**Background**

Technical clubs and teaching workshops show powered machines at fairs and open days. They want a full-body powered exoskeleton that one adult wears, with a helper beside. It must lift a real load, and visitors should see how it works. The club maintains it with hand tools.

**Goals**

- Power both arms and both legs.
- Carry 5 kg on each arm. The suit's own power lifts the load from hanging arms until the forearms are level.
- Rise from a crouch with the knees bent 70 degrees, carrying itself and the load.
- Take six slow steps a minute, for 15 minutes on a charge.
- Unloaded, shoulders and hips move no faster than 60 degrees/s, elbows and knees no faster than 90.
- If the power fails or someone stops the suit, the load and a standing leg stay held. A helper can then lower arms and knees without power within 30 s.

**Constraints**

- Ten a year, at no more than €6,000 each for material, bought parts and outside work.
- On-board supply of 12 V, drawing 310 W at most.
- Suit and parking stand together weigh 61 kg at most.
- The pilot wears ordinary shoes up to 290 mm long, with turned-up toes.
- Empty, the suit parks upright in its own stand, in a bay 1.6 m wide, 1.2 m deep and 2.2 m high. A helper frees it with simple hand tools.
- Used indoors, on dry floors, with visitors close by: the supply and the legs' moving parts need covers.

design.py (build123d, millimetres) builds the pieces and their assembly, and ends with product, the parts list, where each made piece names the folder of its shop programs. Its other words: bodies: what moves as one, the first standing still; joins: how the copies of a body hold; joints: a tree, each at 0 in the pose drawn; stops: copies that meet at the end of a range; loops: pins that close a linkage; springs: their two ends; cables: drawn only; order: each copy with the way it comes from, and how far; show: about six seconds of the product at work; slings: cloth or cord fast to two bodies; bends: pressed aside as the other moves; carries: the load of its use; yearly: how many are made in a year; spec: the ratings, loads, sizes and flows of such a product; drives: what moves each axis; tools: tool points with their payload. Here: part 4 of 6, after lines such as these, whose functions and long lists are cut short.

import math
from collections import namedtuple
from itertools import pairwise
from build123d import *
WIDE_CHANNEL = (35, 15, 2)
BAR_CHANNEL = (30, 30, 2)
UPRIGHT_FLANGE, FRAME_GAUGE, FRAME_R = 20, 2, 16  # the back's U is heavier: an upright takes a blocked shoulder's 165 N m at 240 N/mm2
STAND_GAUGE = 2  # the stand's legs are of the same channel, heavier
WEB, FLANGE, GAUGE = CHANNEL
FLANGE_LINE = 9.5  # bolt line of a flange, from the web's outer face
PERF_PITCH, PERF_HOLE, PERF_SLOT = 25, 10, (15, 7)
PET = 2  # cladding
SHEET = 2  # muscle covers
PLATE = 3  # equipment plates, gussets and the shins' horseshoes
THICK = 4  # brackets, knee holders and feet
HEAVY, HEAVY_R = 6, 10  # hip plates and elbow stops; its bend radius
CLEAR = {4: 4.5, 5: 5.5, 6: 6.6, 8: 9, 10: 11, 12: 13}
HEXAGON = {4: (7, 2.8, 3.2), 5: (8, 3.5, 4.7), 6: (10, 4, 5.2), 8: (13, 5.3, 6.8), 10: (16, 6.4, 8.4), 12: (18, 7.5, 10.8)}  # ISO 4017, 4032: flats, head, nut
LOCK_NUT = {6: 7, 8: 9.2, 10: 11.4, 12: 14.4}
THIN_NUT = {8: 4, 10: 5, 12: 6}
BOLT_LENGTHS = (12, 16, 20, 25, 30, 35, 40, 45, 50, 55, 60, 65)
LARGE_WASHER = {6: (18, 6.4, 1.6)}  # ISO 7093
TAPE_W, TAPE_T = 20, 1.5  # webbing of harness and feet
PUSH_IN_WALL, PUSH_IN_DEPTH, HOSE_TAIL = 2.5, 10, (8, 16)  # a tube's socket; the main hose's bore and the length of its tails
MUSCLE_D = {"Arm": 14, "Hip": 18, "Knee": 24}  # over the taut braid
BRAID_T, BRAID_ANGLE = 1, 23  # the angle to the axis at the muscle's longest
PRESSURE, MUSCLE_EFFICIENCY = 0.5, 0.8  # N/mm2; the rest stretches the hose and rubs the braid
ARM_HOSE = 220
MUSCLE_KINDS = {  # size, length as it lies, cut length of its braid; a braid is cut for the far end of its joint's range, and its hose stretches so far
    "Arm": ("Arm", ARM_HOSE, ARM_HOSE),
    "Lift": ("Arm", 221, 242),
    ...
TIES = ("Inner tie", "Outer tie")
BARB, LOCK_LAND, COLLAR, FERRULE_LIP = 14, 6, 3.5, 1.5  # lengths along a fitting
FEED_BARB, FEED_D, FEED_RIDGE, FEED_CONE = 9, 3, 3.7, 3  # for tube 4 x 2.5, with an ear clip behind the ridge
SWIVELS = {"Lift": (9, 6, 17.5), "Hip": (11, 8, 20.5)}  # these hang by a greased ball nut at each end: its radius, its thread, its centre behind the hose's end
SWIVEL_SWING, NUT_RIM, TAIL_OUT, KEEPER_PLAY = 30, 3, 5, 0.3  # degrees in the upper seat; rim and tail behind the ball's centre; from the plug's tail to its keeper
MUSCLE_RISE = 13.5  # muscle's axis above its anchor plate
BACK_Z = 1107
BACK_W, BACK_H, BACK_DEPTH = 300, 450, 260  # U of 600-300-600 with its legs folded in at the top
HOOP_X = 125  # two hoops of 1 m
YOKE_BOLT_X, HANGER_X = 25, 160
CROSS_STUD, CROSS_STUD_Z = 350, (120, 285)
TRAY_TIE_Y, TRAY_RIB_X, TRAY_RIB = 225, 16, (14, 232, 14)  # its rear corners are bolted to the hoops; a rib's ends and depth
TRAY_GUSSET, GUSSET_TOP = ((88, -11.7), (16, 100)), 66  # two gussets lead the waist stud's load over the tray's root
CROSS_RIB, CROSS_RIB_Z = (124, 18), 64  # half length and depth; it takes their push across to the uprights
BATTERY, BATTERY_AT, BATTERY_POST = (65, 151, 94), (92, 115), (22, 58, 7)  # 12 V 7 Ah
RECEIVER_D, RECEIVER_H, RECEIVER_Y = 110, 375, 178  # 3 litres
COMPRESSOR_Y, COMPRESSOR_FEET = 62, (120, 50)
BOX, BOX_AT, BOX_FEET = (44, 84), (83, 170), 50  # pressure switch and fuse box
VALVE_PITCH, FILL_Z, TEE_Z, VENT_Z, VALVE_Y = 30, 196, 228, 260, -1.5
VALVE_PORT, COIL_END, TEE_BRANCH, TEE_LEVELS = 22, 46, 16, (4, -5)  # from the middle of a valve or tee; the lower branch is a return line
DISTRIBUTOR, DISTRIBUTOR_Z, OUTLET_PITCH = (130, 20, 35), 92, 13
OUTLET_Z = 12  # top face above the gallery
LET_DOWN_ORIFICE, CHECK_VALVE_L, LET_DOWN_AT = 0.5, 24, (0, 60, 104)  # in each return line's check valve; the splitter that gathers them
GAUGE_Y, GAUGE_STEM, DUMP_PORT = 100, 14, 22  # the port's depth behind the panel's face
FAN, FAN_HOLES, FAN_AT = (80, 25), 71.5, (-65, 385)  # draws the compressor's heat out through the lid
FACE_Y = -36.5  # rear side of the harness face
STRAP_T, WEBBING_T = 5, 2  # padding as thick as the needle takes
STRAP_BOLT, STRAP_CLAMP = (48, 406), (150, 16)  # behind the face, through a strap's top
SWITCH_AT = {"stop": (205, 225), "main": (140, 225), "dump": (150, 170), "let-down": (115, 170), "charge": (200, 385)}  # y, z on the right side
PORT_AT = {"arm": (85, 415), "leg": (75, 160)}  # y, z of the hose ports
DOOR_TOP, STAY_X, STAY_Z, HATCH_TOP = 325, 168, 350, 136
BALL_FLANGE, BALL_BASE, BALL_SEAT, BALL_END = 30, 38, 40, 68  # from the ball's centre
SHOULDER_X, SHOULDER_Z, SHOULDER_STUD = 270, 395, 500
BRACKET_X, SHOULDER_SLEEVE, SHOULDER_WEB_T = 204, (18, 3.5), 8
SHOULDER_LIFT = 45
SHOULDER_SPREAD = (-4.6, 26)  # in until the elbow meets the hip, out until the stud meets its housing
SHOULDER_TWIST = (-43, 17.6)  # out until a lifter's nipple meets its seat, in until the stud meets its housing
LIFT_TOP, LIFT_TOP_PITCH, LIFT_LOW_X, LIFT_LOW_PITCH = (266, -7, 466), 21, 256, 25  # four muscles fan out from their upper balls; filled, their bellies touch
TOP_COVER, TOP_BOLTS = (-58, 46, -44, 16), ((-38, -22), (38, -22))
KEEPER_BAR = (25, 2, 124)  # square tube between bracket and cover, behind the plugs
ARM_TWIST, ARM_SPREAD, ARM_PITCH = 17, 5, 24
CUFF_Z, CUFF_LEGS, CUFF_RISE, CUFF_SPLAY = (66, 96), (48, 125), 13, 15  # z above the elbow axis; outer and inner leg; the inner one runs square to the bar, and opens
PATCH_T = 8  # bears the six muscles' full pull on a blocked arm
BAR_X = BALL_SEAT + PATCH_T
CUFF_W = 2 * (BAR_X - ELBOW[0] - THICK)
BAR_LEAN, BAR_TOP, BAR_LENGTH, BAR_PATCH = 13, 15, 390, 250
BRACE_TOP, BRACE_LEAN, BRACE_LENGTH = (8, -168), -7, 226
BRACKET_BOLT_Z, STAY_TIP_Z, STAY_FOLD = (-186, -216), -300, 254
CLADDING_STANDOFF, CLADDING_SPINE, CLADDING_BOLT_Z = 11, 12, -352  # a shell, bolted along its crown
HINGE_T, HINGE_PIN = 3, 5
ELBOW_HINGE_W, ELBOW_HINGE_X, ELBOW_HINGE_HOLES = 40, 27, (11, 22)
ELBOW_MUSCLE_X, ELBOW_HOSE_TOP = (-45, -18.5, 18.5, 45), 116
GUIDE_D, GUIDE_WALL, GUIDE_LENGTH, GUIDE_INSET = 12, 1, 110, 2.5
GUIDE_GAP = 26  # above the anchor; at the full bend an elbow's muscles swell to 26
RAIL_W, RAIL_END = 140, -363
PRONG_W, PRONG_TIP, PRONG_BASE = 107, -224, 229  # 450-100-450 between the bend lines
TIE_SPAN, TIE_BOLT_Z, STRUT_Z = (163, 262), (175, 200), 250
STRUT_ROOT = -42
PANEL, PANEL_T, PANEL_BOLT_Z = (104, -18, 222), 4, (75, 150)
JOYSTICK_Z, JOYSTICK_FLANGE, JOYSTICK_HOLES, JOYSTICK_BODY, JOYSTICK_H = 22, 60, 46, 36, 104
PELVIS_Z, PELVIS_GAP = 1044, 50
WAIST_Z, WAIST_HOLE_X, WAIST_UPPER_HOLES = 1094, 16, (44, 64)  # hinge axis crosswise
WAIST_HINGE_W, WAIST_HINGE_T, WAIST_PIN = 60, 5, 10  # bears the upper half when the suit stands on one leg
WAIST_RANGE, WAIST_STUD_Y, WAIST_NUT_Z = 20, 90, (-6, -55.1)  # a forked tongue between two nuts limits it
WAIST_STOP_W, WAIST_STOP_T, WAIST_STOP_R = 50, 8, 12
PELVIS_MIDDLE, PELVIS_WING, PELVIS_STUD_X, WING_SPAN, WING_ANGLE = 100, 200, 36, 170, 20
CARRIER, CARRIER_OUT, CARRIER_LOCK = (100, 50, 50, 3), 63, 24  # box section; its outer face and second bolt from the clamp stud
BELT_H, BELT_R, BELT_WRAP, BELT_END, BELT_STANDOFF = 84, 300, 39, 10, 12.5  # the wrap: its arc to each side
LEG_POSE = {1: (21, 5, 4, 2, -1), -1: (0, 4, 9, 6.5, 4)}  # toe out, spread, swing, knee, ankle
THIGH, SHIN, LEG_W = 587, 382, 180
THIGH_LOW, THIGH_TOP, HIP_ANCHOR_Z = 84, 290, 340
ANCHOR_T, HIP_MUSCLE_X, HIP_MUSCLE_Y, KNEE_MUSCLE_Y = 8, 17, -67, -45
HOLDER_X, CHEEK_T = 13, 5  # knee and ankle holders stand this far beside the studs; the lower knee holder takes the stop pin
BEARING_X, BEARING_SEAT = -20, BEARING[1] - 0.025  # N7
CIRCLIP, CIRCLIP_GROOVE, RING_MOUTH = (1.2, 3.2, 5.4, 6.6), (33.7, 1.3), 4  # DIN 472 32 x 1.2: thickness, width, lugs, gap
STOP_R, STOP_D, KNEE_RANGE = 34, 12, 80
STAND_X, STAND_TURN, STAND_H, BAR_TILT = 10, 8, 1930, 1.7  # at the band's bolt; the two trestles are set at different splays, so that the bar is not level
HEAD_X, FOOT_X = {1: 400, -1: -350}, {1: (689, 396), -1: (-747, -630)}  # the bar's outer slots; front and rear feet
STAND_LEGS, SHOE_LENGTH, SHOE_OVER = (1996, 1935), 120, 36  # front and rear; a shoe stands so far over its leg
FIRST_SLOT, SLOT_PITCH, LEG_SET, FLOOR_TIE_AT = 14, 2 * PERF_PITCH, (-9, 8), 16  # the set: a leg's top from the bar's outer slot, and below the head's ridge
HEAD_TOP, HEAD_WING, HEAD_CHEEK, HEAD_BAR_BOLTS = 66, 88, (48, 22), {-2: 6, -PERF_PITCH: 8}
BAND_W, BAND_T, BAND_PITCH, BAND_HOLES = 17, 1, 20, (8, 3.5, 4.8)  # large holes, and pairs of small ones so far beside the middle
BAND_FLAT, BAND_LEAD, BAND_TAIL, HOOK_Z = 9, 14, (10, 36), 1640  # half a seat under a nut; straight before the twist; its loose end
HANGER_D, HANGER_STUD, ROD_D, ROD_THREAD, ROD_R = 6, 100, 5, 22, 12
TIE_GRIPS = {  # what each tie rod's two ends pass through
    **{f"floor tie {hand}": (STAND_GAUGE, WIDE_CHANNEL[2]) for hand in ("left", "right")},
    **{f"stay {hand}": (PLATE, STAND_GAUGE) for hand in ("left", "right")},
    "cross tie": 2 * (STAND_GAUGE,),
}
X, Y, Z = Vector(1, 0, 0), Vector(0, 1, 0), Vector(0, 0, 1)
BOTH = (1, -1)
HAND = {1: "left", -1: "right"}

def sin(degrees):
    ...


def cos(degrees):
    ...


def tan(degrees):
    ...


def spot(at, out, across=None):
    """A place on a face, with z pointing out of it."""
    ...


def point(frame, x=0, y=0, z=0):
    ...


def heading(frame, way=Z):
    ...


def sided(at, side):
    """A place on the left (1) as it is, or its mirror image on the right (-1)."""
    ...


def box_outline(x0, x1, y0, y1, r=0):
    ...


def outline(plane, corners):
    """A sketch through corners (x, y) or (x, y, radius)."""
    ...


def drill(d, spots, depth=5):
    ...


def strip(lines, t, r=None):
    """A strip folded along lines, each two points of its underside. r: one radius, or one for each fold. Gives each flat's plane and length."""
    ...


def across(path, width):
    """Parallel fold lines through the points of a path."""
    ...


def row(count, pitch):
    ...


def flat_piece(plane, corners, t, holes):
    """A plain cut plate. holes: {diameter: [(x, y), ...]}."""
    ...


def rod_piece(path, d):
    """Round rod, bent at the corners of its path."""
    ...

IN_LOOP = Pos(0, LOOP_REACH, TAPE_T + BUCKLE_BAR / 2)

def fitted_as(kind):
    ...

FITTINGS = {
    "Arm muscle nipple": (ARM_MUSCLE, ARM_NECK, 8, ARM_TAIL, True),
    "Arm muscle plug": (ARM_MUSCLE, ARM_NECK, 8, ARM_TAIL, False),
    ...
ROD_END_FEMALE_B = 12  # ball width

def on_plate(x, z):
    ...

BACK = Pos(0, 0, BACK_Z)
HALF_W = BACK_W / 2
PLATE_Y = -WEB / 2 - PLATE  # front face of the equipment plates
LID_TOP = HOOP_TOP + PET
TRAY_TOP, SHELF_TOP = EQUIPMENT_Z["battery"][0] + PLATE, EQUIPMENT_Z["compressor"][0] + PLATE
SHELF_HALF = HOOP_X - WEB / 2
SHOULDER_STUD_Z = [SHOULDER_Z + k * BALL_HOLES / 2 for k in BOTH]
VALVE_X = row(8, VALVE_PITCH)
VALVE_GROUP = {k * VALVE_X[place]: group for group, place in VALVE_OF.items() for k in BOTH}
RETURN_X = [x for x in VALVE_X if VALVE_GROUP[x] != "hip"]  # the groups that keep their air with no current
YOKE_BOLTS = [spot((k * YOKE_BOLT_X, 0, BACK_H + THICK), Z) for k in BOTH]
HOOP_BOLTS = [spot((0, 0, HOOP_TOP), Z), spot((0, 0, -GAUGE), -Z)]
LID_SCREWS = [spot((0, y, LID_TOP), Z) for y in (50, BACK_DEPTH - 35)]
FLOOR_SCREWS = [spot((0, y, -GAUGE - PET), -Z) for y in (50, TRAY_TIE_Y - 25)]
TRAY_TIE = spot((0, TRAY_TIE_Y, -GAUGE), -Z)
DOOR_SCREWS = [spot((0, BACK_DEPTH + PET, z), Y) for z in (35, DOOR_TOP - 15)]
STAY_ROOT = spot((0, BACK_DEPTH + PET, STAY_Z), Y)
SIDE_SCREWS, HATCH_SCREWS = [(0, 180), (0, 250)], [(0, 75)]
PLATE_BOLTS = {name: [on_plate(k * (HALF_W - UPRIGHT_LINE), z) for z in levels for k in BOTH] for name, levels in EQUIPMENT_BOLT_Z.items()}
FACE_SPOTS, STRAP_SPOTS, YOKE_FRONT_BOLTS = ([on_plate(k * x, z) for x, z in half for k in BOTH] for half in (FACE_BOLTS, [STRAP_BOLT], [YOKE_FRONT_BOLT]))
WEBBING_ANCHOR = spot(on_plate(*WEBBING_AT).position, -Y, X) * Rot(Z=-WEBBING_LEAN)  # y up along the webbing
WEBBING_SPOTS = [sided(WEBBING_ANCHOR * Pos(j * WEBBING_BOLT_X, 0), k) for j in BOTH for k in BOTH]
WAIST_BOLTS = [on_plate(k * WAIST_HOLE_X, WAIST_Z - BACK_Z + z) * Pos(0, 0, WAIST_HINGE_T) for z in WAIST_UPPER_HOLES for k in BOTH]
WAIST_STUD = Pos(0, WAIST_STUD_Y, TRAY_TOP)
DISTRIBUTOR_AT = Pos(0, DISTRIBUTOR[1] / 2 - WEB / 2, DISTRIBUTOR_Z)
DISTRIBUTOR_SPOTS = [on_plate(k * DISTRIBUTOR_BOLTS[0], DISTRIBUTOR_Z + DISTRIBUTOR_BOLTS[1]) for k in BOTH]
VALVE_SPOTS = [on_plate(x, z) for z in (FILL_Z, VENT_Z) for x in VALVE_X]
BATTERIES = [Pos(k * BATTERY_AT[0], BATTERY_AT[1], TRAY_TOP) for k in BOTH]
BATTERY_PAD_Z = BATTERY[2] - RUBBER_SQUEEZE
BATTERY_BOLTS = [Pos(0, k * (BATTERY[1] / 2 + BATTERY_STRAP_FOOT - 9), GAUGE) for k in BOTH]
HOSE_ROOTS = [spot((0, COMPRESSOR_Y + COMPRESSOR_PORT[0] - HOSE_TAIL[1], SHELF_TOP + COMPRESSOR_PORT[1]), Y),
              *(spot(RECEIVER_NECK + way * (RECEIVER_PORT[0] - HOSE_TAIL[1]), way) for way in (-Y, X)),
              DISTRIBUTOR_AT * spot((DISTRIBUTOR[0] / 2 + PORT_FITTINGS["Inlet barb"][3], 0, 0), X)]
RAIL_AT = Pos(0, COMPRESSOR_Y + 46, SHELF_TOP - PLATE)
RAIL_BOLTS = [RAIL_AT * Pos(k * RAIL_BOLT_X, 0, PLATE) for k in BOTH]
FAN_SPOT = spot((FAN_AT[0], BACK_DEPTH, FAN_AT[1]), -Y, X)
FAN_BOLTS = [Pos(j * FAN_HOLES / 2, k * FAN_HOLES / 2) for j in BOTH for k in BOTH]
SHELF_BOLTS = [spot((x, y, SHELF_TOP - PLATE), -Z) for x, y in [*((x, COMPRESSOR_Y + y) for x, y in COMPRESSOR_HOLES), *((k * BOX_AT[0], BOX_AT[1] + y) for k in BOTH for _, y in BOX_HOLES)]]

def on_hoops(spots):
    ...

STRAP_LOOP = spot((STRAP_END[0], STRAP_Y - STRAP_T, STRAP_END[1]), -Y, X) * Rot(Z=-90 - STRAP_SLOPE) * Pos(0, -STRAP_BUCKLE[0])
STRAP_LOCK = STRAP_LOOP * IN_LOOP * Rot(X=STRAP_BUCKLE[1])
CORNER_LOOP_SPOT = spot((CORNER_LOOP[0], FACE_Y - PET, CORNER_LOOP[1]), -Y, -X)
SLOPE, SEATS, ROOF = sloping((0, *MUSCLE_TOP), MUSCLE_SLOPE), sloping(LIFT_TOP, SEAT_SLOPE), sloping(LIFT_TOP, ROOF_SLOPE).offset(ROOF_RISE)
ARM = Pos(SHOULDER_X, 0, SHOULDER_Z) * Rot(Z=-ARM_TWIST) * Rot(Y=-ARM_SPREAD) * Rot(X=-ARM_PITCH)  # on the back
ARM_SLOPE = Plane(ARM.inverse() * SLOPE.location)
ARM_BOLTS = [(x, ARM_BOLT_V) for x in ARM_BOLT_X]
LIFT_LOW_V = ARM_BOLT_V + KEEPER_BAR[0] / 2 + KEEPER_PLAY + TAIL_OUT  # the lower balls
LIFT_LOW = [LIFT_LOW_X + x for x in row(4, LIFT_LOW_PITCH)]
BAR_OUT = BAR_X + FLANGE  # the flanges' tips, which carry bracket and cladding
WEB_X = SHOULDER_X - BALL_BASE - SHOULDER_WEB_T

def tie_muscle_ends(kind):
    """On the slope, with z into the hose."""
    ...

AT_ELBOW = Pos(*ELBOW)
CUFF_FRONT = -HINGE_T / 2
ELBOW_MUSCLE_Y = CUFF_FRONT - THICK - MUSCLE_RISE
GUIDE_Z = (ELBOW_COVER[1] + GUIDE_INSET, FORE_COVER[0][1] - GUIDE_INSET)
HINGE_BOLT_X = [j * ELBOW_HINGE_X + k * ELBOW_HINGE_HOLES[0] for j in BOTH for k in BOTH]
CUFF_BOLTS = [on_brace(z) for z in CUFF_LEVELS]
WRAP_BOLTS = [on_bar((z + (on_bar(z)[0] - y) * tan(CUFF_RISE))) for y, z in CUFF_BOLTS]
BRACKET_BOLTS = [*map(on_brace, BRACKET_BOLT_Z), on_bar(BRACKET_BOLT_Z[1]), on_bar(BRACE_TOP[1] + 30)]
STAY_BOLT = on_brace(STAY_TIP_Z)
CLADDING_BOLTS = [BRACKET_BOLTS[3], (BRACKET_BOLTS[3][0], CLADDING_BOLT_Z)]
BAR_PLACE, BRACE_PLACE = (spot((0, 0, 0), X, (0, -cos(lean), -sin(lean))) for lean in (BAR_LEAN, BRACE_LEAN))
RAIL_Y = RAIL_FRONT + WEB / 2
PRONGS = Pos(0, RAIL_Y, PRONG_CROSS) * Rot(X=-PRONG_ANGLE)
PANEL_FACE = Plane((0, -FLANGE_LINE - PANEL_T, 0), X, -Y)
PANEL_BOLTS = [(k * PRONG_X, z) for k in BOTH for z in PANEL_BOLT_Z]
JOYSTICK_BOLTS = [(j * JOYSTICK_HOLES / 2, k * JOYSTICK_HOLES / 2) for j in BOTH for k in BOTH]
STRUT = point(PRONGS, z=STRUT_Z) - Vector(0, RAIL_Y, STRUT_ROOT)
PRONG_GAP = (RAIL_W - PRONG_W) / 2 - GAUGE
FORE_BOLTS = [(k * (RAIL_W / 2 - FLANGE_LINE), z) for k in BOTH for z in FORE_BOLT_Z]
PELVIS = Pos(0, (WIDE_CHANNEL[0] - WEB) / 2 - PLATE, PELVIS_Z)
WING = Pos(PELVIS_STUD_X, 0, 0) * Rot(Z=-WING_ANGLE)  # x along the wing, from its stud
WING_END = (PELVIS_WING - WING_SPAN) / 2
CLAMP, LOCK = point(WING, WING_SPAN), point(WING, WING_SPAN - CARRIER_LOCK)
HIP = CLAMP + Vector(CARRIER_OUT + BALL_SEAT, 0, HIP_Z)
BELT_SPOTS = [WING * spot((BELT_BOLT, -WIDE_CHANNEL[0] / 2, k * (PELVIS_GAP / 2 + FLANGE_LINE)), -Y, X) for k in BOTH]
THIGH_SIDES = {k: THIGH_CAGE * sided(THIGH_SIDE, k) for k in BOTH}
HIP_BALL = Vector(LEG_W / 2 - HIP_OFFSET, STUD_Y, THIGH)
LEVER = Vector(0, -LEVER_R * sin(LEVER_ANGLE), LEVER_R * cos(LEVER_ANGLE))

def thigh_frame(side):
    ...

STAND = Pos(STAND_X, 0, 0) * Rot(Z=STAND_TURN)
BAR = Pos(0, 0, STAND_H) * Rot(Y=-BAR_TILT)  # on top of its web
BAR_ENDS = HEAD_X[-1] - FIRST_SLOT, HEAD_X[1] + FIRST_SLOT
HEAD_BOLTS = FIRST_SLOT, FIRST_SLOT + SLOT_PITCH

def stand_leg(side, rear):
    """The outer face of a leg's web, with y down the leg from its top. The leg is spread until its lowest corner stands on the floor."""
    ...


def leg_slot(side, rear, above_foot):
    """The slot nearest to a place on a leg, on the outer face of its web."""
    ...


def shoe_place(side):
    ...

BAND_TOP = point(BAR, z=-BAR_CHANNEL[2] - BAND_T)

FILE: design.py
def make_hanger_band():
    """One length of perforated band, bolted under the bar at its middle. Each half hangs with a half twist, and its end is turned up round the hanger's nut."""
    with BuildPart() as band:
        for k in BOTH:
            fold, hook = BAND_TOP + heading(BAR, X).project_to_plane(Plane.XZ) * k * BAND_FLAT, Vector(k * HANGER_X - STAND_X, 0, HOOK_Z)
            knee, heel = (hook + X * k * j * BAND_FLAT for j in (-1, 1))
            down, width = (knee - fold).normalized(), -Y * k * BAND_W
            strip(across([BAND_TOP, fold, fold + down * BAND_LEAD], width), BAND_T)
            strip(across([knee - down * BAND_LEAD, knee, heel, heel + Vector(k * BAND_TAIL[0], 0, BAND_TAIL[1])], width), BAND_T)
            start, length = spot(fold + down * BAND_LEAD + width.cross(down).normalized() * BAND_T / 2, down, Y), (knee - fold).length - 2 * BAND_LEAD

            def twisted(s):
                return start * Pos(0, 0, s) * Rot(Z=180 * s / length)

            loft([outline(Plane(twisted(length * n / 8)), box_outline(-BAND_W / 2, BAND_W / 2, -BAND_T / 2, BAND_T / 2)) for n in range(9)])
            steps = [length / 2 + s for s in row(int(length // BAND_PITCH), BAND_PITCH)]
            tail = Vector(k * BAND_TAIL[0], 0, BAND_TAIL[1])
            drill(BAND_HOLES[0], [*(twisted(s) * Rot(X=90) for s in steps), *(spot(heel + tail * share, tail.cross(Y)) for share in (0.25, 0.78))], 2)
            drill(BAND_HOLES[1], [twisted(s + BAND_PITCH / 2) * Pos(j * BAND_HOLES[2], 0) * Rot(X=90) for s in steps[:-1] for j in BOTH], 2)
            drill(CLEAR[HANGER_D], [Pos(hook)])
        drill(CLEAR[6], [Pos(BAND_TOP)])
    return band.part


def rod_path(a, b, leads=(36, 36), tail=12):
    """A tie rod that stands square on two faces and runs straight between them."""
    return [point(a, z=-tail), point(a, z=leads[0]), point(b, z=leads[1]), point(b, z=-tail)]


def inside(at, t=GAUGE):
    """The same place on the other face of a sheet."""
    return at * Pos(0, 0, -t) * Rot(Y=180)


def tie_path(ends):
    """A tie rod's path from its first end."""
    return rod_path(Location(), ends[0].inverse() * ends[1])


def tie_ends(name):
    if name == "cross tie":
        return [STAND * inside(leg_slot(k, True, 3 * SLOT_PITCH), STAND_GAUGE) for k in BOTH]
    side = 1 if name.endswith("left") else -1
    if name.startswith("stay"):
        return BACK * Pos(side * STAY_X, PLATE, 0) * STAY_ROOT, STAND * leg_slot(side, True, BACK_Z + STAY_Z + SLOT_PITCH)
    return STAND * inside(leg_slot(side, False, PERF_PITCH), STAND_GAUGE), STAND * shoe_place(side) * Pos(0, SHOE_LENGTH - FLOOR_TIE_AT, WIDE_CHANNEL[2])


def make_tie_rod(name):
    return rod_piece(tie_path(tie_ends(name)), ROD_D)


def make_stay_lug():
    """Stands out beside the back, so that a stay's wing nut is undone by hand"""
    reach = STAY_X - HOOP_X
    return flat_piece(Plane.XY, box_outline(-11, reach + 10, -11, 11, 6), PLATE, {CLEAR[6]: [(0, 0)], PERF_SLOT[1]: [(reach, 0)]})


# ================================================================ assembly
PLACES, BODIES, ORDER, JOINS, JOINTS, STOPS, MUSCLES, DRIVES, FEEDS, LINKS = {}, {"back": []}, [], [], [], [], [], [], {}, {}


class Link:
    """Puts copies on one body, in a frame and on a side, and notes each in the order of assembly."""

    def __init__(self, body, frame=Location(), side=1, steps=ORDER):
        self.body, self.frame, self.side, self.steps = body, frame, side, steps

    def on(self, frame=Location(), body=None, side=None):
        return Link(body or self.body, self.frame * frame, side or self.side, self.steps)

    def mirrored(self, k):
        """The same link, or with its x turned round (-1)."""
        return Link(self.body, sided(self.frame, k), self.side * k, self.steps)

    def place(self, at=Location()):
        return sided(self.frame * at, self.side)

    def at(self, *p):
        return self.place(Pos(*p)).position

    def way(self, v):
        return self.at(*v) - self.at(0, 0, 0)

    def copy(self, piece, at=Location()):
        PLACES.setdefault(piece, []).append(self.place(at))
        name = f"{piece}-{len(PLACES[piece])}"
        BODIES.setdefault(self.body, []).append(name)
        return name

    def step(self, names, *moves):
        """moves: the way out of the place, in this frame."""
        moves = [self.way(m) for m in moves]
        way = {"path": moves} if moves[1:] else {"from": moves[0].normalized(), "travel": moves[0].length} if moves and self.steps else {}
        self.steps.append({"put": names, **way})

    def put(self, piece, at=Location(), *moves):
        """One copy; it comes along its own z unless moves are given."""
        name = self.copy(piece, at)
        self.step([name], *(moves or [heading(at) * 40]))
        return name

    def thread_in(self, piece, at=Location()):
        """Webbing, which is threaded through its buckle."""
        name = self.copy(piece, at)
        self.steps.append({"put": [name], "in_place": "threaded"})
        return name

    def handed(self, piece, *rest):
        return self.put(f"{piece} {HAND[self.side]}", *rest)

    def aside(self):
        """The same link, for a group that is built on the bench."""
        return Link(self.body, self.frame, self.side, [])

    def fit(self, name, group, *moves):
        name = f"{name} {len(GROUPS) + 1}"
        GROUPS.append(name)
        first = not self.steps
        self.steps.append({"group": name, "steps": group.steps})
        self.step([f"@{name}"], *(() if first else moves))

    def nut(self, at, d=6, kind="Lock nut", run=14, out=()):
        """out: the moves out of a channel, once the nut is off its thread."""
        return self.put(f"{kind} M{d}", at, heading(at) * run, *out)

    def washer(self, at, d):
        """Gives the spot on top of it."""
        self.put(f"Large washer M{d}", at, heading(at) * 3)
        return at * Pos(0, 0, LARGE_WASHER[d][2])

    def bolt(self, at, grip, d=6, out=(), kind="Lock nut", via=(), washer=False):
        """A bolt with its head or its washer on the spot, and its nut behind the grip."""
        if washer:
            at, grip = self.washer(at, d), grip + LARGE_WASHER[d][2]
        height = {"Lock nut": LOCK_NUT.get(d), "Thin nut": THIN_NUT.get(d), "Nut": HEXAGON[d][2]}[kind]
        length = next(n for n in BOLT_LENGTHS if n >= grip + height)
        bolt = self.put(f"Bolt M{d}x{length}", at, heading(at) * (length + 2), *via)
        self.nut(inside(at, grip), d, kind, length - grip + 0.5, out)
        return bolt

    def clinch(self, at, plate):
        JOINS.append([self.put("Clinch nut M6", at, heading(at) * 20), plate, "press"])  # the sheet flows into the knurl and undercut of its shank

    def spacer(self, at, length, *moves, kind="Spacer"):
        return self.put(f"{kind} {length:g}".replace(".", "_"), at, *moves)

    def screws(self, spots):
        for at in spots:
            self.put("Cladding screw", at, heading(at) * 14)

    def joint(self, name, kind, on, at, span, axis=X, **more):
        JOINTS.append({"name": name, "type": kind, "on": on, "moves": self.body, "at": self.at(*at), "axis": self.way(axis) * self.side, **({"range": span} if span else {}), **more})


GROUPS, WAIST_NUTS, BRAIDS, BENDS, LOOPS, PULLS, BALLS = [], [], [], [], [], {}, {}
FLAT = Rot(Y=-90) * Rot(X=-90)  # lays a piece that is drawn across x, and serves both sides, on a plane


def lying(start, along, up):
    """The place of a straight channel."""
    return spot(start, up, Vector(along).cross(up))


Muscle = namedtuple("Muscle", "fittings braid")


def muscle(axis, kind, near, top, far, bottom):
    """On the bench: hose and braid go onto the nipple, the plug closes them, and each ferrule is slid on over its tail and crimped."""
    size, length, _ = MUSCLE_KINDS[kind]
    ends = fitted_as(kind)
    nipple = near.put(f"{ends} muscle nipple", top)
    start, end = near.place(top).position, far.place(bottom).position
    line = Link(near.body, spot(start, end - start), steps=near.steps)
    if kind in TIES:
        hose = braid = near.handed(f"{kind} muscle sleeve", Pos(), heading(top) * 20)
    elif ends in SWIVELS:
        hose = braid = line.put(f"{kind} muscle sleeve", Pos(), Z * 20)
    else:
        hose, braid = line.put(f"{kind} muscle hose", Pos(0, 0, LOCK_LAND), Z * 20), line.put(f"{kind} muscle braid", Pos(), Z * length)
        BRAIDS.append([braid, near.body, far.body])
    inset = 0 if hose == braid else LOCK_LAND
    MUSCLES.append({"copy": hose, "from": [near.body, point(near.place(top), z=inset)], "to": [far.body, point(far.place(bottom), z=inset)]})
    plug = far.put(f"{ends} muscle plug", bottom, heading(bottom) * -20)
    ferrules = [link.put(f"{size} muscle ferrule", at, heading(at) * -65) for link, at in ((near, top), (far, bottom))]
    on_braid = ferrules[:1] if hose == braid else ferrules
    JOINS.extend([*pair, "crimp"] for pair in ((hose, nipple), *((ferrule, braid) for ferrule in on_braid), *zip(ferrules, (nipple, plug))))
    _, neck, _, tail, _ = FITTINGS[f"{ends} muscle nipple"]
    FEEDS.setdefault(axis, []).append(Link(near.body, near.place(inside(top, COLLAR + neck[2] + tail + FEED_BARB))))
    return Muscle([nipple, plug], braid)


def pulls(axis, kind, fixed, pulled):
    """Notes the line that a muscle pulls along."""
    spare = 0 if kind in TIES else MUSCLE_KINDS[kind][1] - 2 * BARB - (pulled - fixed).length
    PULLS.setdefault(axis, []).append((kind, fixed, pulled, spare))


def laid_muscle(axis, kind, upper, top, lower, bottom, guides=(BARB, BARB)):
    """Laid by its flats into the slots of its two anchors, and drawn up by a nut at each end. guides: how far from each end it leaves its link."""
    bench = upper.aside()
    far = bench.on(body=lower)
    made = muscle(axis, kind, bench, top, far, bottom)
    bench.nut(inside(top, COLLAR + THICK), 8, run=22)
    far.nut(inside(bottom, COLLAR + THICK), 8)
    upper.fit("muscle", bench, Z * 30)
    pulls(axis, kind, *(point(upper.place(end), z=z) for end, z in zip((top, bottom), guides)))
    return made


def hung_muscle(axis, kind, name, upper, lower):
    """Its nipple is pushed through the upper seat, its plug is swung into the keyhole, and the ball nuts go on; it then works as a cylinder does between two eyes.
    upper, lower: the links at the two balls, with -z from the upper seat toward the middle of the swing."""
    _, length, cut = MUSCLE_KINDS[kind]
    top, low, lean = upper.at(0, 0, 0), lower.at(0, 0, 0), -8
    down = (low - top).normalized()
    hung = Link(f"{name} nipple", spot(top, down, down.cross(X).cross(down)))
    near, ball = hung.aside(), inside(Pos(0, 0, (low - top).length), 0)
    plug = ball * Pos(0, 0, SWIVELS[fitted_as(kind)][2])
    made = muscle(axis, kind, near, inside(plug, -length), near.on(body=f"{name} plug"), plug)
    swing = lower.way(X) * lower.side
    Link(hung.body).fit("muscle", near, down.rotate(Axis((0, 0, 0), swing), lean) * 40)
    ORDER[-1]["turn"] = {"at": top, "axis": swing, "angle": lean}
    end = hung.on(body=f"{name} plug")
    hung.put(f"{fitted_as(kind)} ball nut", Pos(), -Z * 34)
    end.put(f"{fitted_as(kind)} ball nut", ball, Z * 16)
    off_middle, free = math.degrees(math.asin(upper.way(Z).dot(hung.way(Y)))), [-SWIVEL_SWING, SWIVEL_SWING]
    hung.joint(hung.body, "ball", upper.body, (0, 0, 0), {"turn": [round(off_middle + a) for a in free], "tilt": free, "lean": free})
    shortest = 2 * BARB + (cut - 2 * BARB) / math.sqrt(3) / cos(BRAID_ANGLE)
    end.joint(name, "slide", hung.body, ball.position, [length - cut, round(length - shortest)], -Z)
    LOOPS.append({"between": [end.body, lower.body], "at": low, "axis": hung.way(X), "type": "ball"})
    pulls(axis, kind, top, low)
    return made


def guided(*balls):
    """The free axes of ball joints, as the pilot's limbs hold them."""
    return {f"{ball}.{way}": 0 for ball in balls for way in ("tilt", "lean")}


def muscle_pull(d, left):
    """Newtons at full pressure, with the share of its longest length that is left."""
    braid = 3 * (left / tan(BRAID_ANGLE)) ** 2 - 1 / sin(BRAID_ANGLE) ** 2
    return MUSCLE_EFFICIENCY * PRESSURE * math.pi * (d / 2 - BRAID_T) ** 2 * max(braid, 0)


def axis_range(axis):
    name, _, way = axis.partition(".")
    joint = next(j for j in JOINTS if j["name"] == name)
    return joint, joint["range"][way] if way else joint["range"]


def muscle_torque(axis, angle):
    """N m of an axis's muscles: each one's pull times its stroke per radian."""
    joint = axis_range(axis)[0]
    about, total = Axis((0, 0, 0), joint["axis"]), 0
    for kind, fixed, pulled, spare in PULLS[axis]:
        size, _, cut = MUSCLE_KINDS[kind]
        before, after = (spare + (joint["at"] + (pulled - joint["at"]).rotate(about, a) - fixed).length for a in (angle - 0.5, angle + 0.5))
        total += muscle_pull(MUSCLE_D[size], (before + after) / 2 / (cut - 2 * BARB)) * math.degrees(abs(after - before)) / 1000
    return total


def drive(axis, by, speed):
    low, high = axis_range(axis)[1]
    torques = [muscle_torque(axis, low + (high - low) * k / 10) for k in range(11)]
    DRIVES.append({"joint": axis, "by": by, "rated": int(torques[5]), "peak": int(max(torques)), "speed": speed, "brake": False})


def bolt_plate(back, name):
    for at in PLATE_BOLTS[name]:
        back.bolt(at, PLATE + FRAME_GAUGE, out=[X * -math.copysign(50, at.position.X)])


def fit_tray(back):
    """Ribs and gussets are welded on and the nuts clinched in before it goes into the U."""
    tray = back.aside()
    plate = tray.put("Battery plate")
    JOINS.extend([tray.put("Tray rib", Pos(k * TRAY_RIB_X, 0, TRAY_TOP - PLATE), -Z * 30), plate, "weld"] for k in BOTH)  # MIG fillets
    for k in BOTH:
        root, tip = (Vector(k * x, y, TRAY_TOP) for x, y in TRAY_GUSSET)
        JOINS.append([tray.put("Tray gusset", spot(root, Z, tip - root), Y * 30, Z * 30), plate, "weld"])
    JOINS.append([tray.put("Cross rib", Pos(on_plate(0, CROSS_RIB_Z).position), -Y * 30), plate, "weld"])
    for at in (b * s for b in BATTERIES for s in BATTERY_BOLTS):
        tray.clinch(inside(at, GAUGE + PLATE), plate)
    for at in on_hoops([TRAY_TIE]):
        back.spacer(inside(at), TRAY_TOP - PLATE)
    back.fit("tray", tray, Z * (TRAY_RIB[2] + 2), -Y * 300)
    bolt_plate(back, "battery")
    for at in on_hoops([TRAY_TIE]):
        back.bolt(at, GAUGE + TRAY_TOP)


def fit_valves(back):
    block = back.on(DISTRIBUTOR_AT).aside()
    block.put("Distributor")
    for x, valve in zip(row(8, OUTLET_PITCH), VALVE_X):
        block.put(f"Outlet fitting, {VALVE_GROUP[valve]}", Pos(x, 0, OUTLET_Z))
    for k, fitting in zip(BOTH, ("Inlet barb", "Dump fitting")):
        block.put(fitting, spot((k * DISTRIBUTOR[0] / 2, 0, 0), X * k, Z))
    back.fit("distributor", block, Y * 40)
    for at in DISTRIBUTOR_SPOTS:
        back.bolt(at, PLATE + DISTRIBUTOR[1])
    for x, *screws in zip(VALVE_X, VALVE_SPOTS, VALVE_SPOTS[len(VALVE_X):]):
        pair = back.on(Pos(x, VALVE_Y, 0)).aside()
        middle = ("Knee tee" if VALVE_GROUP[x] == "knee" else "Arm tee", "Solenoid valve") if x in RETURN_X else ("Tube tee", "Open vent valve")
        stack = [pair.put(piece, Pos(0, 0, z)) for piece, z in zip(("Solenoid valve", *middle, "Exhaust throttle"), (FILL_Z, TEE_Z, VENT_Z, VENT_Z + VALVE_PORT))]
        JOINS.extend([stack[stem], stack[valve], "press"] for stem, valve in ((1, 0), (1, 2), (3, 2)))  # push-in joints, whose grab rings bite on the stems
        if x in RETURN_X:
            JOINS.append([pair.put("Check valve", spot((0, TEE_BRANCH, TEE_Z + TEE_LEVELS[1]), Y)), stack[1], "press"])
        back.fit("valve pair", pair, Y * 40, -Z * 30, Y * 40, X * 300)
        for at in screws:
            back.put("Pan screw M5x8, thread lock", at)


def build_back(back):
    back.put("Back frame")
    back.put("Compressor plate", Pos(), -Y * 300)
    bolt_plate(back, "compressor")
    back.put("Yoke")
    for at in YOKE_BOLTS:
        back.bolt(at, THICK + FRAME_GAUGE, out=[-Z * 20])
    for side in BOTH:
        hoop = back.on(Pos(HOOP_X, 0, 0), side=side)
        bench = hoop.aside()
        bench.clinch(inside(STAY_ROOT, PET + GAUGE), bench.put("Back hoop"))
        hoop.fit("hoop", bench, Y * 40)
        for at, grip in zip(HOOP_BOLTS, (GAUGE + THICK + FRAME_GAUGE, GAUGE + FRAME_GAUGE)):
            hoop.bolt(at, grip, out=[heading(at) * -20, -X * 40, Y * 40])
    for at in YOKE_FRONT_BOLTS:
        back.bolt(at * Pos(0, 0, THICK), THICK + PLATE, out=[X * -at.position.X / 3, Y * 40])
    for z in SHOULDER_STUD_Z:
        for k in BOTH:
            back.put("Nut M10", spot((k * (HALF_W - FRAME_GAUGE), 0, z), X * -k, Z), X * -k * 30, Y * 40)
        back.put(f"Stud M10x{SHOULDER_STUD}", spot((SHOULDER_STUD / 2, 0, z), X), X * SHOULDER_STUD)
    fit_tray(back)
    back.put("Valve plate", Pos(), -Y * 40)
    bolt_plate(back, "valve")
    back.put("Bolt M8x90", WAIST_STUD, Z * 92, Y * 200)
    back.nut(inside(WAIST_STUD, PLATE), 8, run=90)
    for z, way in zip(WAIST_NUT_Z, BOTH):
        WAIST_NUTS.append(back.put("Lock nut M8", spot((0, WAIST_STUD_Y, z), Z * way, X), -Z * 85))

    back.put("Compressor", Pos(0, COMPRESSOR_Y, SHELF_TOP), Z * 160)
    back.put("Pressure switch", Pos(*BOX_AT, SHELF_TOP), Z * 160)
    back.put("Fuse and relay box", Pos(-BOX_AT[0], BOX_AT[1], SHELF_TOP), Z * 160)
    for at in SHELF_BOLTS:
        back.put("Bolt M6x12, thread lock", at, -Z * 60)
    fit_valves(back)
    back.put(f"Tube splitter {len(RETURN_X)} way", Pos(LET_DOWN_AT), Y * 240)
    back.put("Terminal rail", RAIL_AT, -Z * 40)
    for at in RAIL_BOLTS:
        back.put("Bolt M6x12, thread lock", at)

    back.put("Air receiver", Pos(0, RECEIVER_Y, TRAY_TOP), Z * 460)
    back.nut(inside(Pos(0, RECEIVER_Y, TRAY_TOP), PLATE), 12, "Thin nut")
    for at in HOSE_ROOTS:
        back.put("Hose clip", at * Pos(0, 0, 2), heading(at) * HOSE_TAIL[1], Z * 80 if at.position.Z > SHELF_TOP else Y * 300)
    back.put("Floor panel", Pos(0, 0, -GAUGE - PET), -Z * 80)
    back.screws(on_hoops(FLOOR_SCREWS))


def build_shoulders(back):
    for side in BOTH:
        half = back.on(side=side)

        def on_studs(piece, x):
            for z in SHOULDER_STUD_Z:
                half.put(piece, spot((x, 0, z), X, Y), X * (SHOULDER_STUD / 2 + 12 - x))

        on_studs("Inner shoulder sleeve", HALF_W)
        half.handed("Tie bracket", Pos(), X * 120)
        on_studs("Outer shoulder sleeve", BRACKET_X)
        welded = half.aside()
        web = welded.put("Shoulder web", Pos(WEB_X + SHOULDER_WEB_T / 2, 0, 0))
        JOINS.append([welded.put("Shoulder bracket", SEATS.location), web, "weld"])  # MIG fillet, both sides
        half.fit("shoulder bracket", welded, X * (115 - 5 * side))
        arm = half.on(ARM, f"{HAND[side]} upper arm")
        BALLS[f"{HAND[side]} shoulder"] = ball_joint(half, spot((SHOULDER_X, 0, SHOULDER_Z), X, Y), arm, spot((0, 0, 0), X), X * 30)
        on_studs("Nut M10", SHOULDER_X - BALL_FLANGE)


def ball_joint(cup_link, cup_at, stud_link, stud_at, move):
    """Gives its housing and its stud."""
    parts = [cup_link.copy("Ball joint housing", cup_at), stud_link.copy("Ball joint stud", stud_at), stud_link.copy("Ball joint boot", stud_at)]
    cup_link.step(parts, move)
    return parts[:2]


def panel_switch(link, piece, lever, at):
    link.step([link.copy(piece, at), link.copy(lever, at)], heading(at) * -46)
    link.put("Switch nut", at, heading(at) * 44)


def close_back(back):
    for at in BATTERIES:
        strapped = back.aside()
        battery = strapped.put("Battery", at)
        pad = strapped.put("Battery pad", at * Pos(0, 0, BATTERY_PAD_Z))
        JOINS.append([pad, strapped.put("Battery strap", at, Z * 110), "glue"])
        fuse = strapped.put("Battery fuse", at * Pos(-BATTERY_POST[0], BATTERY_POST[1], BATTERY[2]))
        JOINS.append([fuse, battery, "clamp"])  # its sprung receptacle is pushed onto the plus blade
        back.fit("battery", strapped, X * math.copysign(100, at.position.X))
        for bolt in BATTERY_BOLTS:
            back.put("Bolt M6x12, thread lock", at * bolt, Z * 14)
    stud_y = BACK_DEPTH - FLANGE_LINE
    back.spacer(spot((-SHELF_HALF, stud_y, CROSS_STUD_Z[0]), X), 2 * SHELF_HALF, Y * 30)
    for z in CROSS_STUD_Z:
        back.put("Stud M6x350", spot((CROSS_STUD / 2, stud_y, z), X), X * CROSS_STUD)
    for side in BOTH:
        half = back.on(side=side)
        for z in CROSS_STUD_Z:
            half.spacer(spot((HOOP_X + WEB / 2, stud_y, z), X), HALF_W - HOOP_X - WEB / 2)
        panel = half.aside()
        panel.handed("Side panel", Pos(HALF_W + PET / 2, 0, 0))
        for at in PORT_AT.values():
            panel.put("Grommet", spot((HALF_W + PET, *at), X))
        if side < 0:
            stop, main, *dumps, charge = (spot((HALF_W + PET, *at), X, Y) for at in SWITCH_AT.values())
            panel.step([panel.copy("Emergency stop button body", stop), panel.copy("Emergency stop button head", stop)], X * 50)
            panel.put("Emergency stop button nut", stop, -X * 50)
            panel.put("Emergency stop button contacts", stop, -X * 50)
            panel_switch(panel, "Main switch", "Main switch lever", main)
            for at in dumps:
                panel_switch(panel, "Dump valve", "Dump valve lever", at)
            panel.put("Charging socket", charge)
            panel.put("Charging socket nut", inside(charge, PET))
        half.fit("side panel", panel, X * 60)
        half.put("Battery hatch", Pos(HALF_W + PET / 2, 0, 0), X * 40)
        half.screws(spot((HALF_W + PET, *at), X) for at in SIDE_SCREWS + HATCH_SCREWS)
        for z in CROSS_STUD_Z:
            half.nut(spot((HALF_W + PET, stud_y, z), X), run=26)
    lid = back.aside()
    lid.put("Lid")
    lid.put("Pressure gauge", Pos(0, GAUGE_Y, LID_TOP))
    lid.put("Gauge nut", inside(Pos(0, GAUGE_Y, LID_TOP), PET))
    lid.put("Fan", FAN_SPOT)
    for at in FAN_BOLTS:
        lid.bolt(inside(FAN_SPOT * at, PET), PET + FAN[1], 4, kind="Nut")
    back.fit("lid", lid, Z * 140)
    back.screws(on_hoops(LID_SCREWS))
    for k, at in zip(BOTH, on_hoops([STAY_ROOT])):
        back.put("Stay lug", spot(at.position, Y, X * k))
        back.put("Bolt M6x12, thread lock", at * Pos(0, 0, PLATE))
    back.put("Rear door", Pos(), Y * 40)
    back.screws(on_hoops(DOOR_SCREWS))

def build_harness(back):
    """The straps are threaded through the face on the bench, and their clamps are screwed to the plates from behind."""
    for at in FACE_SPOTS:
        back.spacer(at, at.position.Y - FACE_Y)
    harness = back.aside()
    face, pad, binding = (harness.put(piece, Pos(), -Y * 40) for piece in ("Harness face", "Back pad", "Pad binding"))
    JOINS.extend([[pad, face, "glue"], [binding, pad, "sew"]])
    for side in BOTH:
        half = harness.on(side=side)
        strap, tape = (half.thread_in(f"{piece} {HAND[side]}") for piece in ("Shoulder strap", "Strap webbing"))
        _, loop = buckle_in_loop(half, "Strap buckle loop", STRAP_LOOP, STRAP_LOCK)
        JOINS.extend([[strap, pad, "sew"], [tape, strap, "sew"], [loop, strap, "sew"]])
        half.thread_in(f"Adjusting webbing {HAND[side]}")  # its own pull locks it under the buckle's lip
        half.put("Webbing clamp", WEBBING_ANCHOR * Pos(0, 0, TAPE_T), heading(WEBBING_ANCHOR, -X) * 40, Y * 30)
        buckle_in_loop(half, "Corner buckle loop", CORNER_LOOP_SPOT, CORNER_LOOP_SPOT * IN_LOOP)
        half.bolt(CORNER_LOOP_SPOT * Pos(0, 0, 2 * TAPE_T), 2 * TAPE_T + PET, 4, kind="Nut")
    harness.put("Strap clamp", spot((0, PLATE_Y - STRAP_T, STRAP_BOLT[1]), -Y, X), -Z * 40, Y * 30)
    back.fit("harness", harness, -Y * 60)
    for at in FACE_SPOTS:
        back.bolt(at * Pos(0, 0, at.position.Y - FACE_Y + PET), PET - FACE_Y - WEB / 2, out=[Y * 20])
    for at in STRAP_SPOTS:
        back.put("Bolt M6x16, thread lock", inside(at, PLATE), Y * 43, Z * 70)
    for at in WEBBING_SPOTS:
        back.put("Bolt M6x12, thread lock", inside(at, PLATE), Y * 40)


def build_stand(stand):
    stand.put("Stand top bar", BAR * lying((BAR_ENDS[0], 0, 0), X, -Z))
    for side in BOTH:
        trestle, head = stand.aside(), BAR * Pos(HEAD_X[side], 0, 0)
        webs = [stand_leg(side, rear) for rear in (False, True)]
        trestle.put("Stand front leg", webs[0])
        tie_rod(f"floor tie {HAND[side]}", trestle.steps)
        trestle.put("Stand shoe", shoe_place(side), heading(webs[1]) * -30)
        trestle.put("Stand rear leg", webs[1], heading(webs[1], Y) * -SHOE_LENGTH)
        for n in (1, 2):
            trestle.bolt(leg_slot(side, True, n * SLOT_PITCH) * Pos(0, 0, WIDE_CHANNEL[2]), WIDE_CHANNEL[2] + STAND_GAUGE)
        tie_nuts(f"floor tie {HAND[side]}", trestle.steps)
        trestle.put(f"Stand head {HAND[side]}", head, Z * 100)
        for at in (web * Pos(0, y, STAND_GAUGE) for web in webs for y in HEAD_BOLTS):
            trestle.put("Carriage bolt M6x20", at, heading(at) * 36, X * side * 60)
            trestle.nut(inside(at, STAND_GAUGE + PLATE), run=16)
        stand.fit("trestle", trestle, heading(BAR, X) * side * 90)
        for x, d in HEAD_BAR_BOLTS.items():
            stand.bolt(head * Pos(side * x, 0, PLATE), PLATE + BAR_CHANNEL[2], d, out=[-Z * 30])
    tie_rod("cross tie")
    tie_nuts("cross tie")


def tie_rod(name, steps=ORDER, slant=0):
    """A rod goes in with its two inner nuts on."""
    world, ends = Link("back", steps=steps), tie_ends(name)
    rod = world.aside()
    rod.put(f"Stand {name}", ends[0])
    for end in ends:
        rod.put("Flange nut M5", end, heading(end) * -18)
    world.fit("tie rod", rod, heading(ends[0]) * 14 + X * heading(ends[1]).X * slant)


def tie_nuts(name, steps=ORDER, first="Flange nut"):
    for end, grip, kind in zip(tie_ends(name), TIE_GRIPS[name], (first, "Flange nut")):
        Link("back", steps=steps).nut(inside(end, grip), 5, kind)


def hang_back(back, stand):
    """Two nuts and two wing nuts free the suit from its stand."""
    world = Link("back")
    world.put("Hanger band", Pos(STAND_X, 0, 0), -Z * 40)
    stand.bolt(BAR, BAR_CHANNEL[2] + BAND_T, out=[-Z * 40, Y * 30])
    for side in BOTH:
        hook, hanger = Pos(side * HANGER_X, 0, HOOK_Z), world.aside()
        hanger.put("Hanger stud", hook * Pos(0, 0, BAND_T + LOCK_NUT[HANGER_D] + 1))
        hanger.nut(BACK * Pos(side * HANGER_X, 0, BACK_H + THICK), HANGER_D, "Nut", -20)
        hanger.nut(inside(hook, 0), HANGER_D, "Nut", -20)
        world.fit("hanger", hanger, -Z * 20)
        world.nut(hook * Pos(0, 0, BAND_T), HANGER_D, out=[Y * 30])
    world.fit("back", back, -Z * 30)
    for side in BOTH:
        world.nut(BACK * spot((side * HANGER_X, 0, BACK_H), -Z), HANGER_D, run=10.5, out=[X * side * 20])
        tie_rod(f"stay {HAND[side]}", slant=7.5)
        tie_nuts(f"stay {HAND[side]}", first="Wing nut")


def build_pelvis(back):
    """The pelvis is stacked on its four studs and hinged to the battery plate."""
    pelvis = Link("pelvis", PELVIS).aside()
    level, t = PELVIS_GAP / 2, WIDE_CHANNEL[2]
    hinge = Pos(0, -WIDE_CHANNEL[0] / 2 - WAIST_HINGE_T / 2, WAIST_Z - PELVIS_Z)

    def screw_to_flanges(out, grip):
        for k in BOTH:
            for j in BOTH:
                pelvis.put("Bolt M6x16, thread lock", spot(out * (WIDE_CHANNEL[0] / 2 + grip) + Vector(j * WAIST_HOLE_X, 0, k * (level - FLANGE_LINE)), out, X), out * 18)

    def girdle(k):
        """A middle with its two wings, which are MIG welded to it so that they cannot swing on their studs."""
        welded = pelvis.aside()
        middle = welded.put("Pelvis middle", lying((-PELVIS_MIDDLE / 2, 0, k * level), X, Z * -k))
        JOINS.extend([welded.on(side=side).put("Pelvis wing", WING * lying((-WING_END, 0, k * level), X, Z * k)), middle, "weld"] for side in BOTH)
        for out in (-Y, Y):
            welded.put("Pelvis nut plate", spot(out * (WIDE_CHANNEL[0] / 2 - t) + Z * k * (level - FLANGE_LINE), -out, Z * -k), Z * -k * 30)
        pelvis.fit("girdle", welded, Z * k * 40)

    girdle(-1)
    for side in BOTH:
        half, stud = pelvis.on(side=side), spot(HIP, -X)
        hip = half.aside()
        carrier = hip.put("Hip carrier", Pos(CLAMP) * Rot(Z=90 - side * 90))
        plate, boss = hip.handed("Hip plate", Pos(HIP), X * 30), hip.put("Taper boss", stud, X * 30)
        JOINS.extend([[plate, carrier, "weld"], [boss, plate, "weld"]])  # MIG fillets, all round
        cup = Link(f"{HAND[side]} thigh", thigh_frame(side), side, hip.steps)
        BALLS[f"{HAND[side]} hip"] = ball_joint(cup, spot(HIP_BALL, -X, Z), hip, stud, heading(thigh_frame(side).inverse(), X) * 44)
        hip.put("Ball stud nut", stud * Pos(0, 0, BALL_SEAT + CARRIER[3]), -X * 26, Y * 40)
        half.fit("hip", hip, Z * 40)
        for at in (CLAMP, LOCK):
            half.put("Carrier sleeve", Pos(at.X, at.Y, CARRIER[3] - level), Y * 40)
        half.put("Pelvis sleeve", Pos(PELVIS_STUD_X, 0, t - level))
    girdle(1)
    for side in BOTH:
        half = pelvis.on(side=side)
        for d, length, (x, y) in ((10, 80, (CLAMP.X, CLAMP.Y)), (12, 85, (PELVIS_STUD_X, 0))):
            half.put(f"Stud M{d}x{length}", Pos(x, y, length / 2), Z * 90)
            for k in BOTH:
                half.nut(spot((x, y, k * (level + t)), Z * k), d, run=20)
        half.bolt(Pos(LOCK.X, LOCK.Y, level + t), PELVIS_GAP + 2 * t, 8)
    pelvis.step([pelvis.on(body="back").copy("Waist hinge upper leaf", hinge), pelvis.copy("Waist hinge lower leaf", hinge)], -Y * 40)
    screw_to_flanges(-Y, WAIST_HINGE_T)
    tongue = pelvis.put("Waist stop", Pos(), Y * 40)
    screw_to_flanges(Y, WAIST_STOP_T)
    belt_spots = [sided(at, side) for at in BELT_SPOTS for side in BOTH]
    for at in belt_spots:
        pelvis.spacer(at, BELT_STANDOFF)
    pelvis.put("Belt cladding", Pos(), -Y * 80)
    for at in belt_spots:
        pelvis.bolt(at * Pos(0, 0, BELT_STANDOFF + PET + 0.04), PET + BELT_STANDOFF + t + 0.04, out=[Z * at.position.Z])
    back.fit("pelvis", pelvis, -Y * 140)
    for at in WAIST_BOLTS:
        back.bolt(at, WAIST_HINGE_T + PLATE, out=[Y * 30, Z * (GUSSET_TOP + 12 - at.position.Z), X * 200])
    STOPS.extend({"joint": "waist", "at": angle, "between": [tongue, nut]} for angle, nut in zip((0, -WAIST_RANGE), WAIST_NUTS))
    arms_clear = {f"{hand} shoulder.{way}": angle for side, hand in HAND.items() for way, angle in (("turn", -30), ("tilt", 0), ("lean", -12 * side))}
    pelvis.joint("waist", "hinge", "back", hinge.position, [-WAIST_RANGE, 0], slack=True, after=arms_clear)  # swings freely between its stops, moved by the pilot
    LINKS["pelvis"] = pelvis


def build_forearm(fore):
    """Gives the outer strut, which meets the elbow's stop."""
    struts = {}
    fore.put("Forearm anchor", Pos(), -Z * 40)
    fore.put("Forearm rails", Pos(), Y * 2, -Z * 140)
    for x in HINGE_BOLT_X:
        fore.bolt(spot((x, CUFF_FRONT, -ELBOW_HINGE_HOLES[1]), -Y, X), HINGE_T + THICK + GAUGE, out=[-Z * 20])
    prongs = fore.on(PRONGS).aside()
    prongs.put("Prong frame")
    for k in BOTH:
        prongs.put("Forearm tie", lying((k * PRONG_W / 2, 0, TIE_SPAN[0]), Z, X * k))
        for z in TIE_BOLT_Z:
            prongs.bolt(spot((k * (PRONG_W / 2 + GAUGE), 0, z), X * k, Z), 2 * GAUGE, out=[Y * 20])
    fore.fit("prongs", prongs, Y * 160)
    prongs = fore.on(PRONGS)
    for k in BOTH:
        prongs.spacer(spot((k * PRONG_W / 2, 0, 0), X * k), PRONG_GAP, heading(PRONGS.inverse(), -Z) * 30)
        prongs.bolt(spot((k * RAIL_W / 2, 0, 0), X * k, Z), PRONG_GAP + 2 * GAUGE, out=[Y * 20])
        struts[k] = fore.put("Forearm strut", lying(Vector(k * RAIL_W / 2, RAIL_Y, STRUT_ROOT) - STRUT.normalized() * WEB / 2, STRUT, X * k))
        fore.bolt(spot((k * (RAIL_W / 2 + GAUGE), RAIL_Y, STRUT_ROOT), X * k), 2 * GAUGE, out=[X * -k * 20, Y * 25])
        prongs.spacer(spot((k * (PRONG_W / 2 + GAUGE), 0, STRUT_Z), X * k), PRONG_GAP, Z * 30)
        prongs.bolt(spot((k * PRONG_W / 2, 0, STRUT_Z), X * -k), PRONG_GAP + 2 * GAUGE)
    prongs.put("Forearm panel", Pos(), -Y * 2, -Z * 560)
    face = prongs.on(PANEL_FACE.location)
    for at in PANEL_BOLTS:
        face.bolt(Pos(*at), PANEL_T + GAUGE)
    stick = face.on(Pos(0, JOYSTICK_Z))
    lever = stick.on(body=f"{HAND[fore.side]} joystick")
    stick.step([stick.copy("Joystick base"), lever.copy("Joystick lever"), lever.copy("Joystick button")], Z * 40)
    for at in JOYSTICK_BOLTS:
        stick.bolt(Pos(*at, 4) * Rot(Z=90), 4 + PANEL_T, 4, kind="Nut")
    lever.joint(lever.body, "hinge", fore.body, (0, 0, 26), [-15, 15], holds_by="hand")  # it also tilts sideways, and its own spring centres it
    LINKS["joystick", fore.side] = stick
    return struts[1]


def build_arm(side):
    hand = HAND[side]
    back = Link("back", BACK, side)
    arm = back.on(ARM, f"{hand} upper arm").aside()
    elbow = arm.on(AT_ELBOW)
    fore = elbow.on(body=f"{hand} forearm")

    bar = arm.put("Upper arm bar", Pos(BAR_X, 0, 0) * BAR_PLACE)
    patch = arm.put("Upper arm patch", Pos(BAR_X - PATCH_T / 2, 0, 0) * Rot(X=BAR_LEAN), -X * 30)
    boss = arm.put("Taper boss", spot((0, 0, 0), X), -X * 30)
    welded = elbow.aside()
    anchor = welded.handed("Elbow anchor")
    stop = welded.put("Elbow stop", Pos(CUFF_W / 2 + THICK + HEAVY / 2, 0, 0), X * 30)
    JOINS.extend([[patch, bar, "weld"], [boss, patch, "weld"], [stop, anchor, "weld"]])  # MIG fillets
    elbow.fit("elbow anchor", welded, -X * 40)
    for z in CUFF_Z:
        elbow.handed("Cuff", Pos(0, 0, z), -X * 40)
    arm.put("Upper arm brace", Pos(BAR_X, *BRACE_TOP) * BRACE_PLACE, X * 40)
    for at in CUFF_BOLTS + WRAP_BOLTS:
        arm.bolt(spot((BAR_X + GAUGE, *at), X), THICK + GAUGE * (1 + (at in CUFF_BOLTS)), out=[-X * 40, Y * 200])
    for at in BRACKET_BOLTS:
        arm.spacer(spot((BAR_X + GAUGE, *at), X), FLANGE - GAUGE)
    arm.handed("Arm bracket", Pos(), -Y * 120)
    arm.handed("Bracket stay", Pos(), -Z * 10, -ARM_SLOPE.x_dir * 50, Y * 240)
    for at, behind in zip(BRACKET_BOLTS, (PLATE, PLATE, PATCH_T)):
        arm.bolt(spot((BAR_OUT + THICK, *at), X), THICK + FLANGE + behind)
    arm.bolt(spot((BAR_X - PLATE, *STAY_BOLT), -X), PLATE + GAUGE)
    crown = BAR_OUT + CLADDING_STANDOFF
    for at, x in zip(CLADDING_BOLTS, (BAR_OUT + THICK, BAR_X)):
        arm.spacer(spot((x, *at), X), crown - x)
    arm.handed("Upper arm cladding", Pos(), X * 40)
    for at, behind in zip(CLADDING_BOLTS, (PATCH_T, THICK)):
        arm.bolt(spot((crown + PET, *at), X), PET + crown - BAR_X + behind)

    for k in BOTH:
        at = Pos(k * ELBOW_HINGE_X, 0, 0)
        elbow.step([elbow.copy("Elbow hinge upper leaf", at), fore.copy("Elbow hinge lower leaf", at)], -Z * 40)
    elbow.put("Elbow cross bar", lying((-CUFF_W / 2, HINGE_T / 2, ELBOW_HINGE_HOLES[1]), X, Y))
    for x in HINGE_BOLT_X:
        elbow.bolt(spot((x, CUFF_FRONT - THICK, ELBOW_HINGE_HOLES[1]), -Y), THICK + HINGE_T + GAUGE)
    STOPS.append({"joint": f"{hand} elbow", "at": 0, "between": [build_forearm(fore), stop]})
    ends = Plane((0, ELBOW_MUSCLE_Y, ELBOW_HOSE_TOP), -X, -Y).location
    for x in ELBOW_MUSCLE_X:
        guides = ELBOW_HOSE_TOP - GUIDE_Z[0], GUIDE_Z[1] - ELBOW_HOSE_TOP + ARM_HOSE
        bender = laid_muscle(f"{hand} elbow", "Arm", elbow.on(ends), spot((x, 0, 0), Y, X), fore.body, spot((x, ARM_HOSE, 0), -Y, X), guides)
    cover_y = CUFF_FRONT - THICK - GUIDE_GAP - GUIDE_D
    covers = ((elbow, "Elbow cover", CUFF_FRONT - THICK, [(0, z) for z in CUFF_Z]), (fore, "Forearm cover", HINGE_T / 2, FORE_BOLTS))
    for (link, cover, base, places), guide_z in zip(covers, GUIDE_Z):
        for x, z in places:
            link.spacer(spot((x, base, z), -Y), base - cover_y)
        welded = link.aside()
        plate = welded.put(cover, Pos(0, cover_y, 0))
        JOINS.append([welded.put("Muscle guide", spot((-GUIDE_LENGTH / 2, cover_y + GUIDE_D / 2, guide_z), X), Y * 20), plate, "weld"])  # TIG, on the side away from the muscles
        link.fit("muscle cover", welded, -Y * 40)
        for x, z in places:
            link.bolt(spot((x, cover_y - SHEET, z), -Y, Z), SHEET + base - cover_y + THICK + GAUGE, out=[X * -x / 3, Y * 22, Z * 70, Y * 80] if x else (), washer=link is elbow)

    hung = back.on(ARM, arm.body)
    hung.fit("arm", arm, X * 44)
    hung.put("Ball stud nut", spot((BAR_X + GAUGE, 0, 0), X))
    low, roof = back.on(SLOPE.location, arm.body), back.on(ROOF.location)
    for kind in TIES:
        top, bottom = tie_muscle_ends(kind)
        laid_muscle(f"{hand} shoulder.turn", kind, low.on(body="back"), top, arm.body, bottom)
    for n, (x0, x1) in enumerate(zip(row(4, LIFT_TOP_PITCH), LIFT_LOW), 1):
        lifter = hung_muscle(f"{hand} shoulder.turn", "Lift", f"{hand} lifter {n}", back.on(SEATS.location * spot((x0, 0, 0), Y)), low.on(Pos(x1, LIFT_LOW_V)))
    roof.put("Shoulder cover", Pos(0, 0, SHEET / 2) * FLAT, Z * 40)
    for at in TOP_BOLTS:
        roof.put("Pan screw M6x8, thread lock", Pos(*at, SHEET))
    gap = KEEPER_BAR[0]
    low.put("Keeper bar", Pos(*ARM_BOLTS[1], gap / 2 - MUSCLE_RISE))
    low.put("Arm bracket cover", Pos(0, 0, gap - MUSCLE_RISE + SHEET / 2) * FLAT, Z * 40)
    for x, v in ARM_BOLTS:
        low.bolt(Pos(x, v, gap - MUSCLE_RISE + SHEET), SHEET + gap + THICK + PLATE * (x < STAY_FOLD), out=[-Y * 50])
    ranges = {way: sorted(side * angle for angle in ends) for way, ends in (("tilt", SHOULDER_SPREAD), ("lean", SHOULDER_TWIST))}
    arm.joint(f"{hand} shoulder", "ball", "back", (0, 0, 0), {"turn": [-SHOULDER_LIFT, ARM_PITCH], **ranges}, after=guided(f"{hand} shoulder"))
    STOPS.extend({"joint": f"{hand} shoulder.{way}", "at": ends[side > 0], "between": BALLS[f"{hand} shoulder"]} for way, ends in ranges.items())
    fore.joint(f"{hand} elbow", "hinge", arm.body, (0, 0, 0), [-90, 0])
    drive(f"{hand} shoulder.turn", lifter.fittings, 60)
    drive(f"{hand} elbow", bender.fittings, 90)
    LINKS.update({("arm", side): arm, ("elbow", side): elbow, ("forearm", side): fore})


def build_knee_unit(thigh, shin, k):
    """The two units of a leg face each other; each is welded and bored before its bearing goes in. Gives the bench that it is built on, and the muscle's rod end."""
    upper = thigh.mirrored(k).on(Pos(LEG_W / 2, 0, 0)).aside()
    lower = Link(shin.body, shin.frame, shin.side, upper.steps).mirrored(k).on(Pos(LEG_W / 2, 0, 0))
    holder = upper.handed("Knee upper holder" if k > 0 else "Knee inner holder")
    seat = spot((-BEARING_X, 0, 0), -X)
    ring = upper.put("Knee bearing ring", seat, X * 30)
    outer = upper.copy("Knee bearing outer ring", seat)
    upper.step([outer, lower.copy("Knee bearing inner ring", seat)], X * 30)
    upper.put("Knee circlip", seat * Pos(0, 0, -CIRCLIP[0]), X * 30)
    bench = lower.aside()
    cheek = bench.handed("Knee lower holder")
    pin, lever, stop = (bench.put(piece, spot(at, -X), X * 30) for piece, at in (("Knee pin", (0, 0, 0)), ("Knee lever pin", LEVER), ("Knee stop pin", (HOLDER_X + THICK, 0, -STOP_R))))
    JOINS.extend([[ring, holder, "weld"], *([name, cheek, "weld"] for name in (pin, lever, stop)), [outer, ring, "press"]])  # TIG
    pull = thigh.on(THIGH_SIDES[k]).at(0, KNEE_MUSCLE_Y, THIGH_TOP) - lower.at(*LEVER)
    eye = Link(f"{HAND[thigh.side]} {'outer' if k > 0 else 'inner'} rod end", spot(lower.at(*LEVER), pull, lower.way(Y).cross(pull)), steps=bench.steps)
    bench.step([eye.copy("Rod end body", spot((0, 0, 0), -Z, Y)), bench.copy("Rod end ball", spot(LEVER, -Z, Y))], X * 30)
    bench.nut(spot(LEVER + X * ROD_END_FEMALE_B / 2, X), 8)
    lower.on(body=eye.body).joint(eye.body, "hinge", shin.body, LEVER, None, slack=True)  # a free ball, which the taut muscle keeps aimed up the thigh
    lower.fit("knee lower holder", bench, -X * 40)
    lower.nut(inside(seat, 0), 10, run=16)
    if k > 0:
        bent = LEG_POSE[thigh.side][3]
        STOPS.extend({"joint": f"{HAND[thigh.side]} knee", "at": angle - bent, "between": [stop, holder]} for angle in (0, KNEE_RANGE))
    return upper, eye
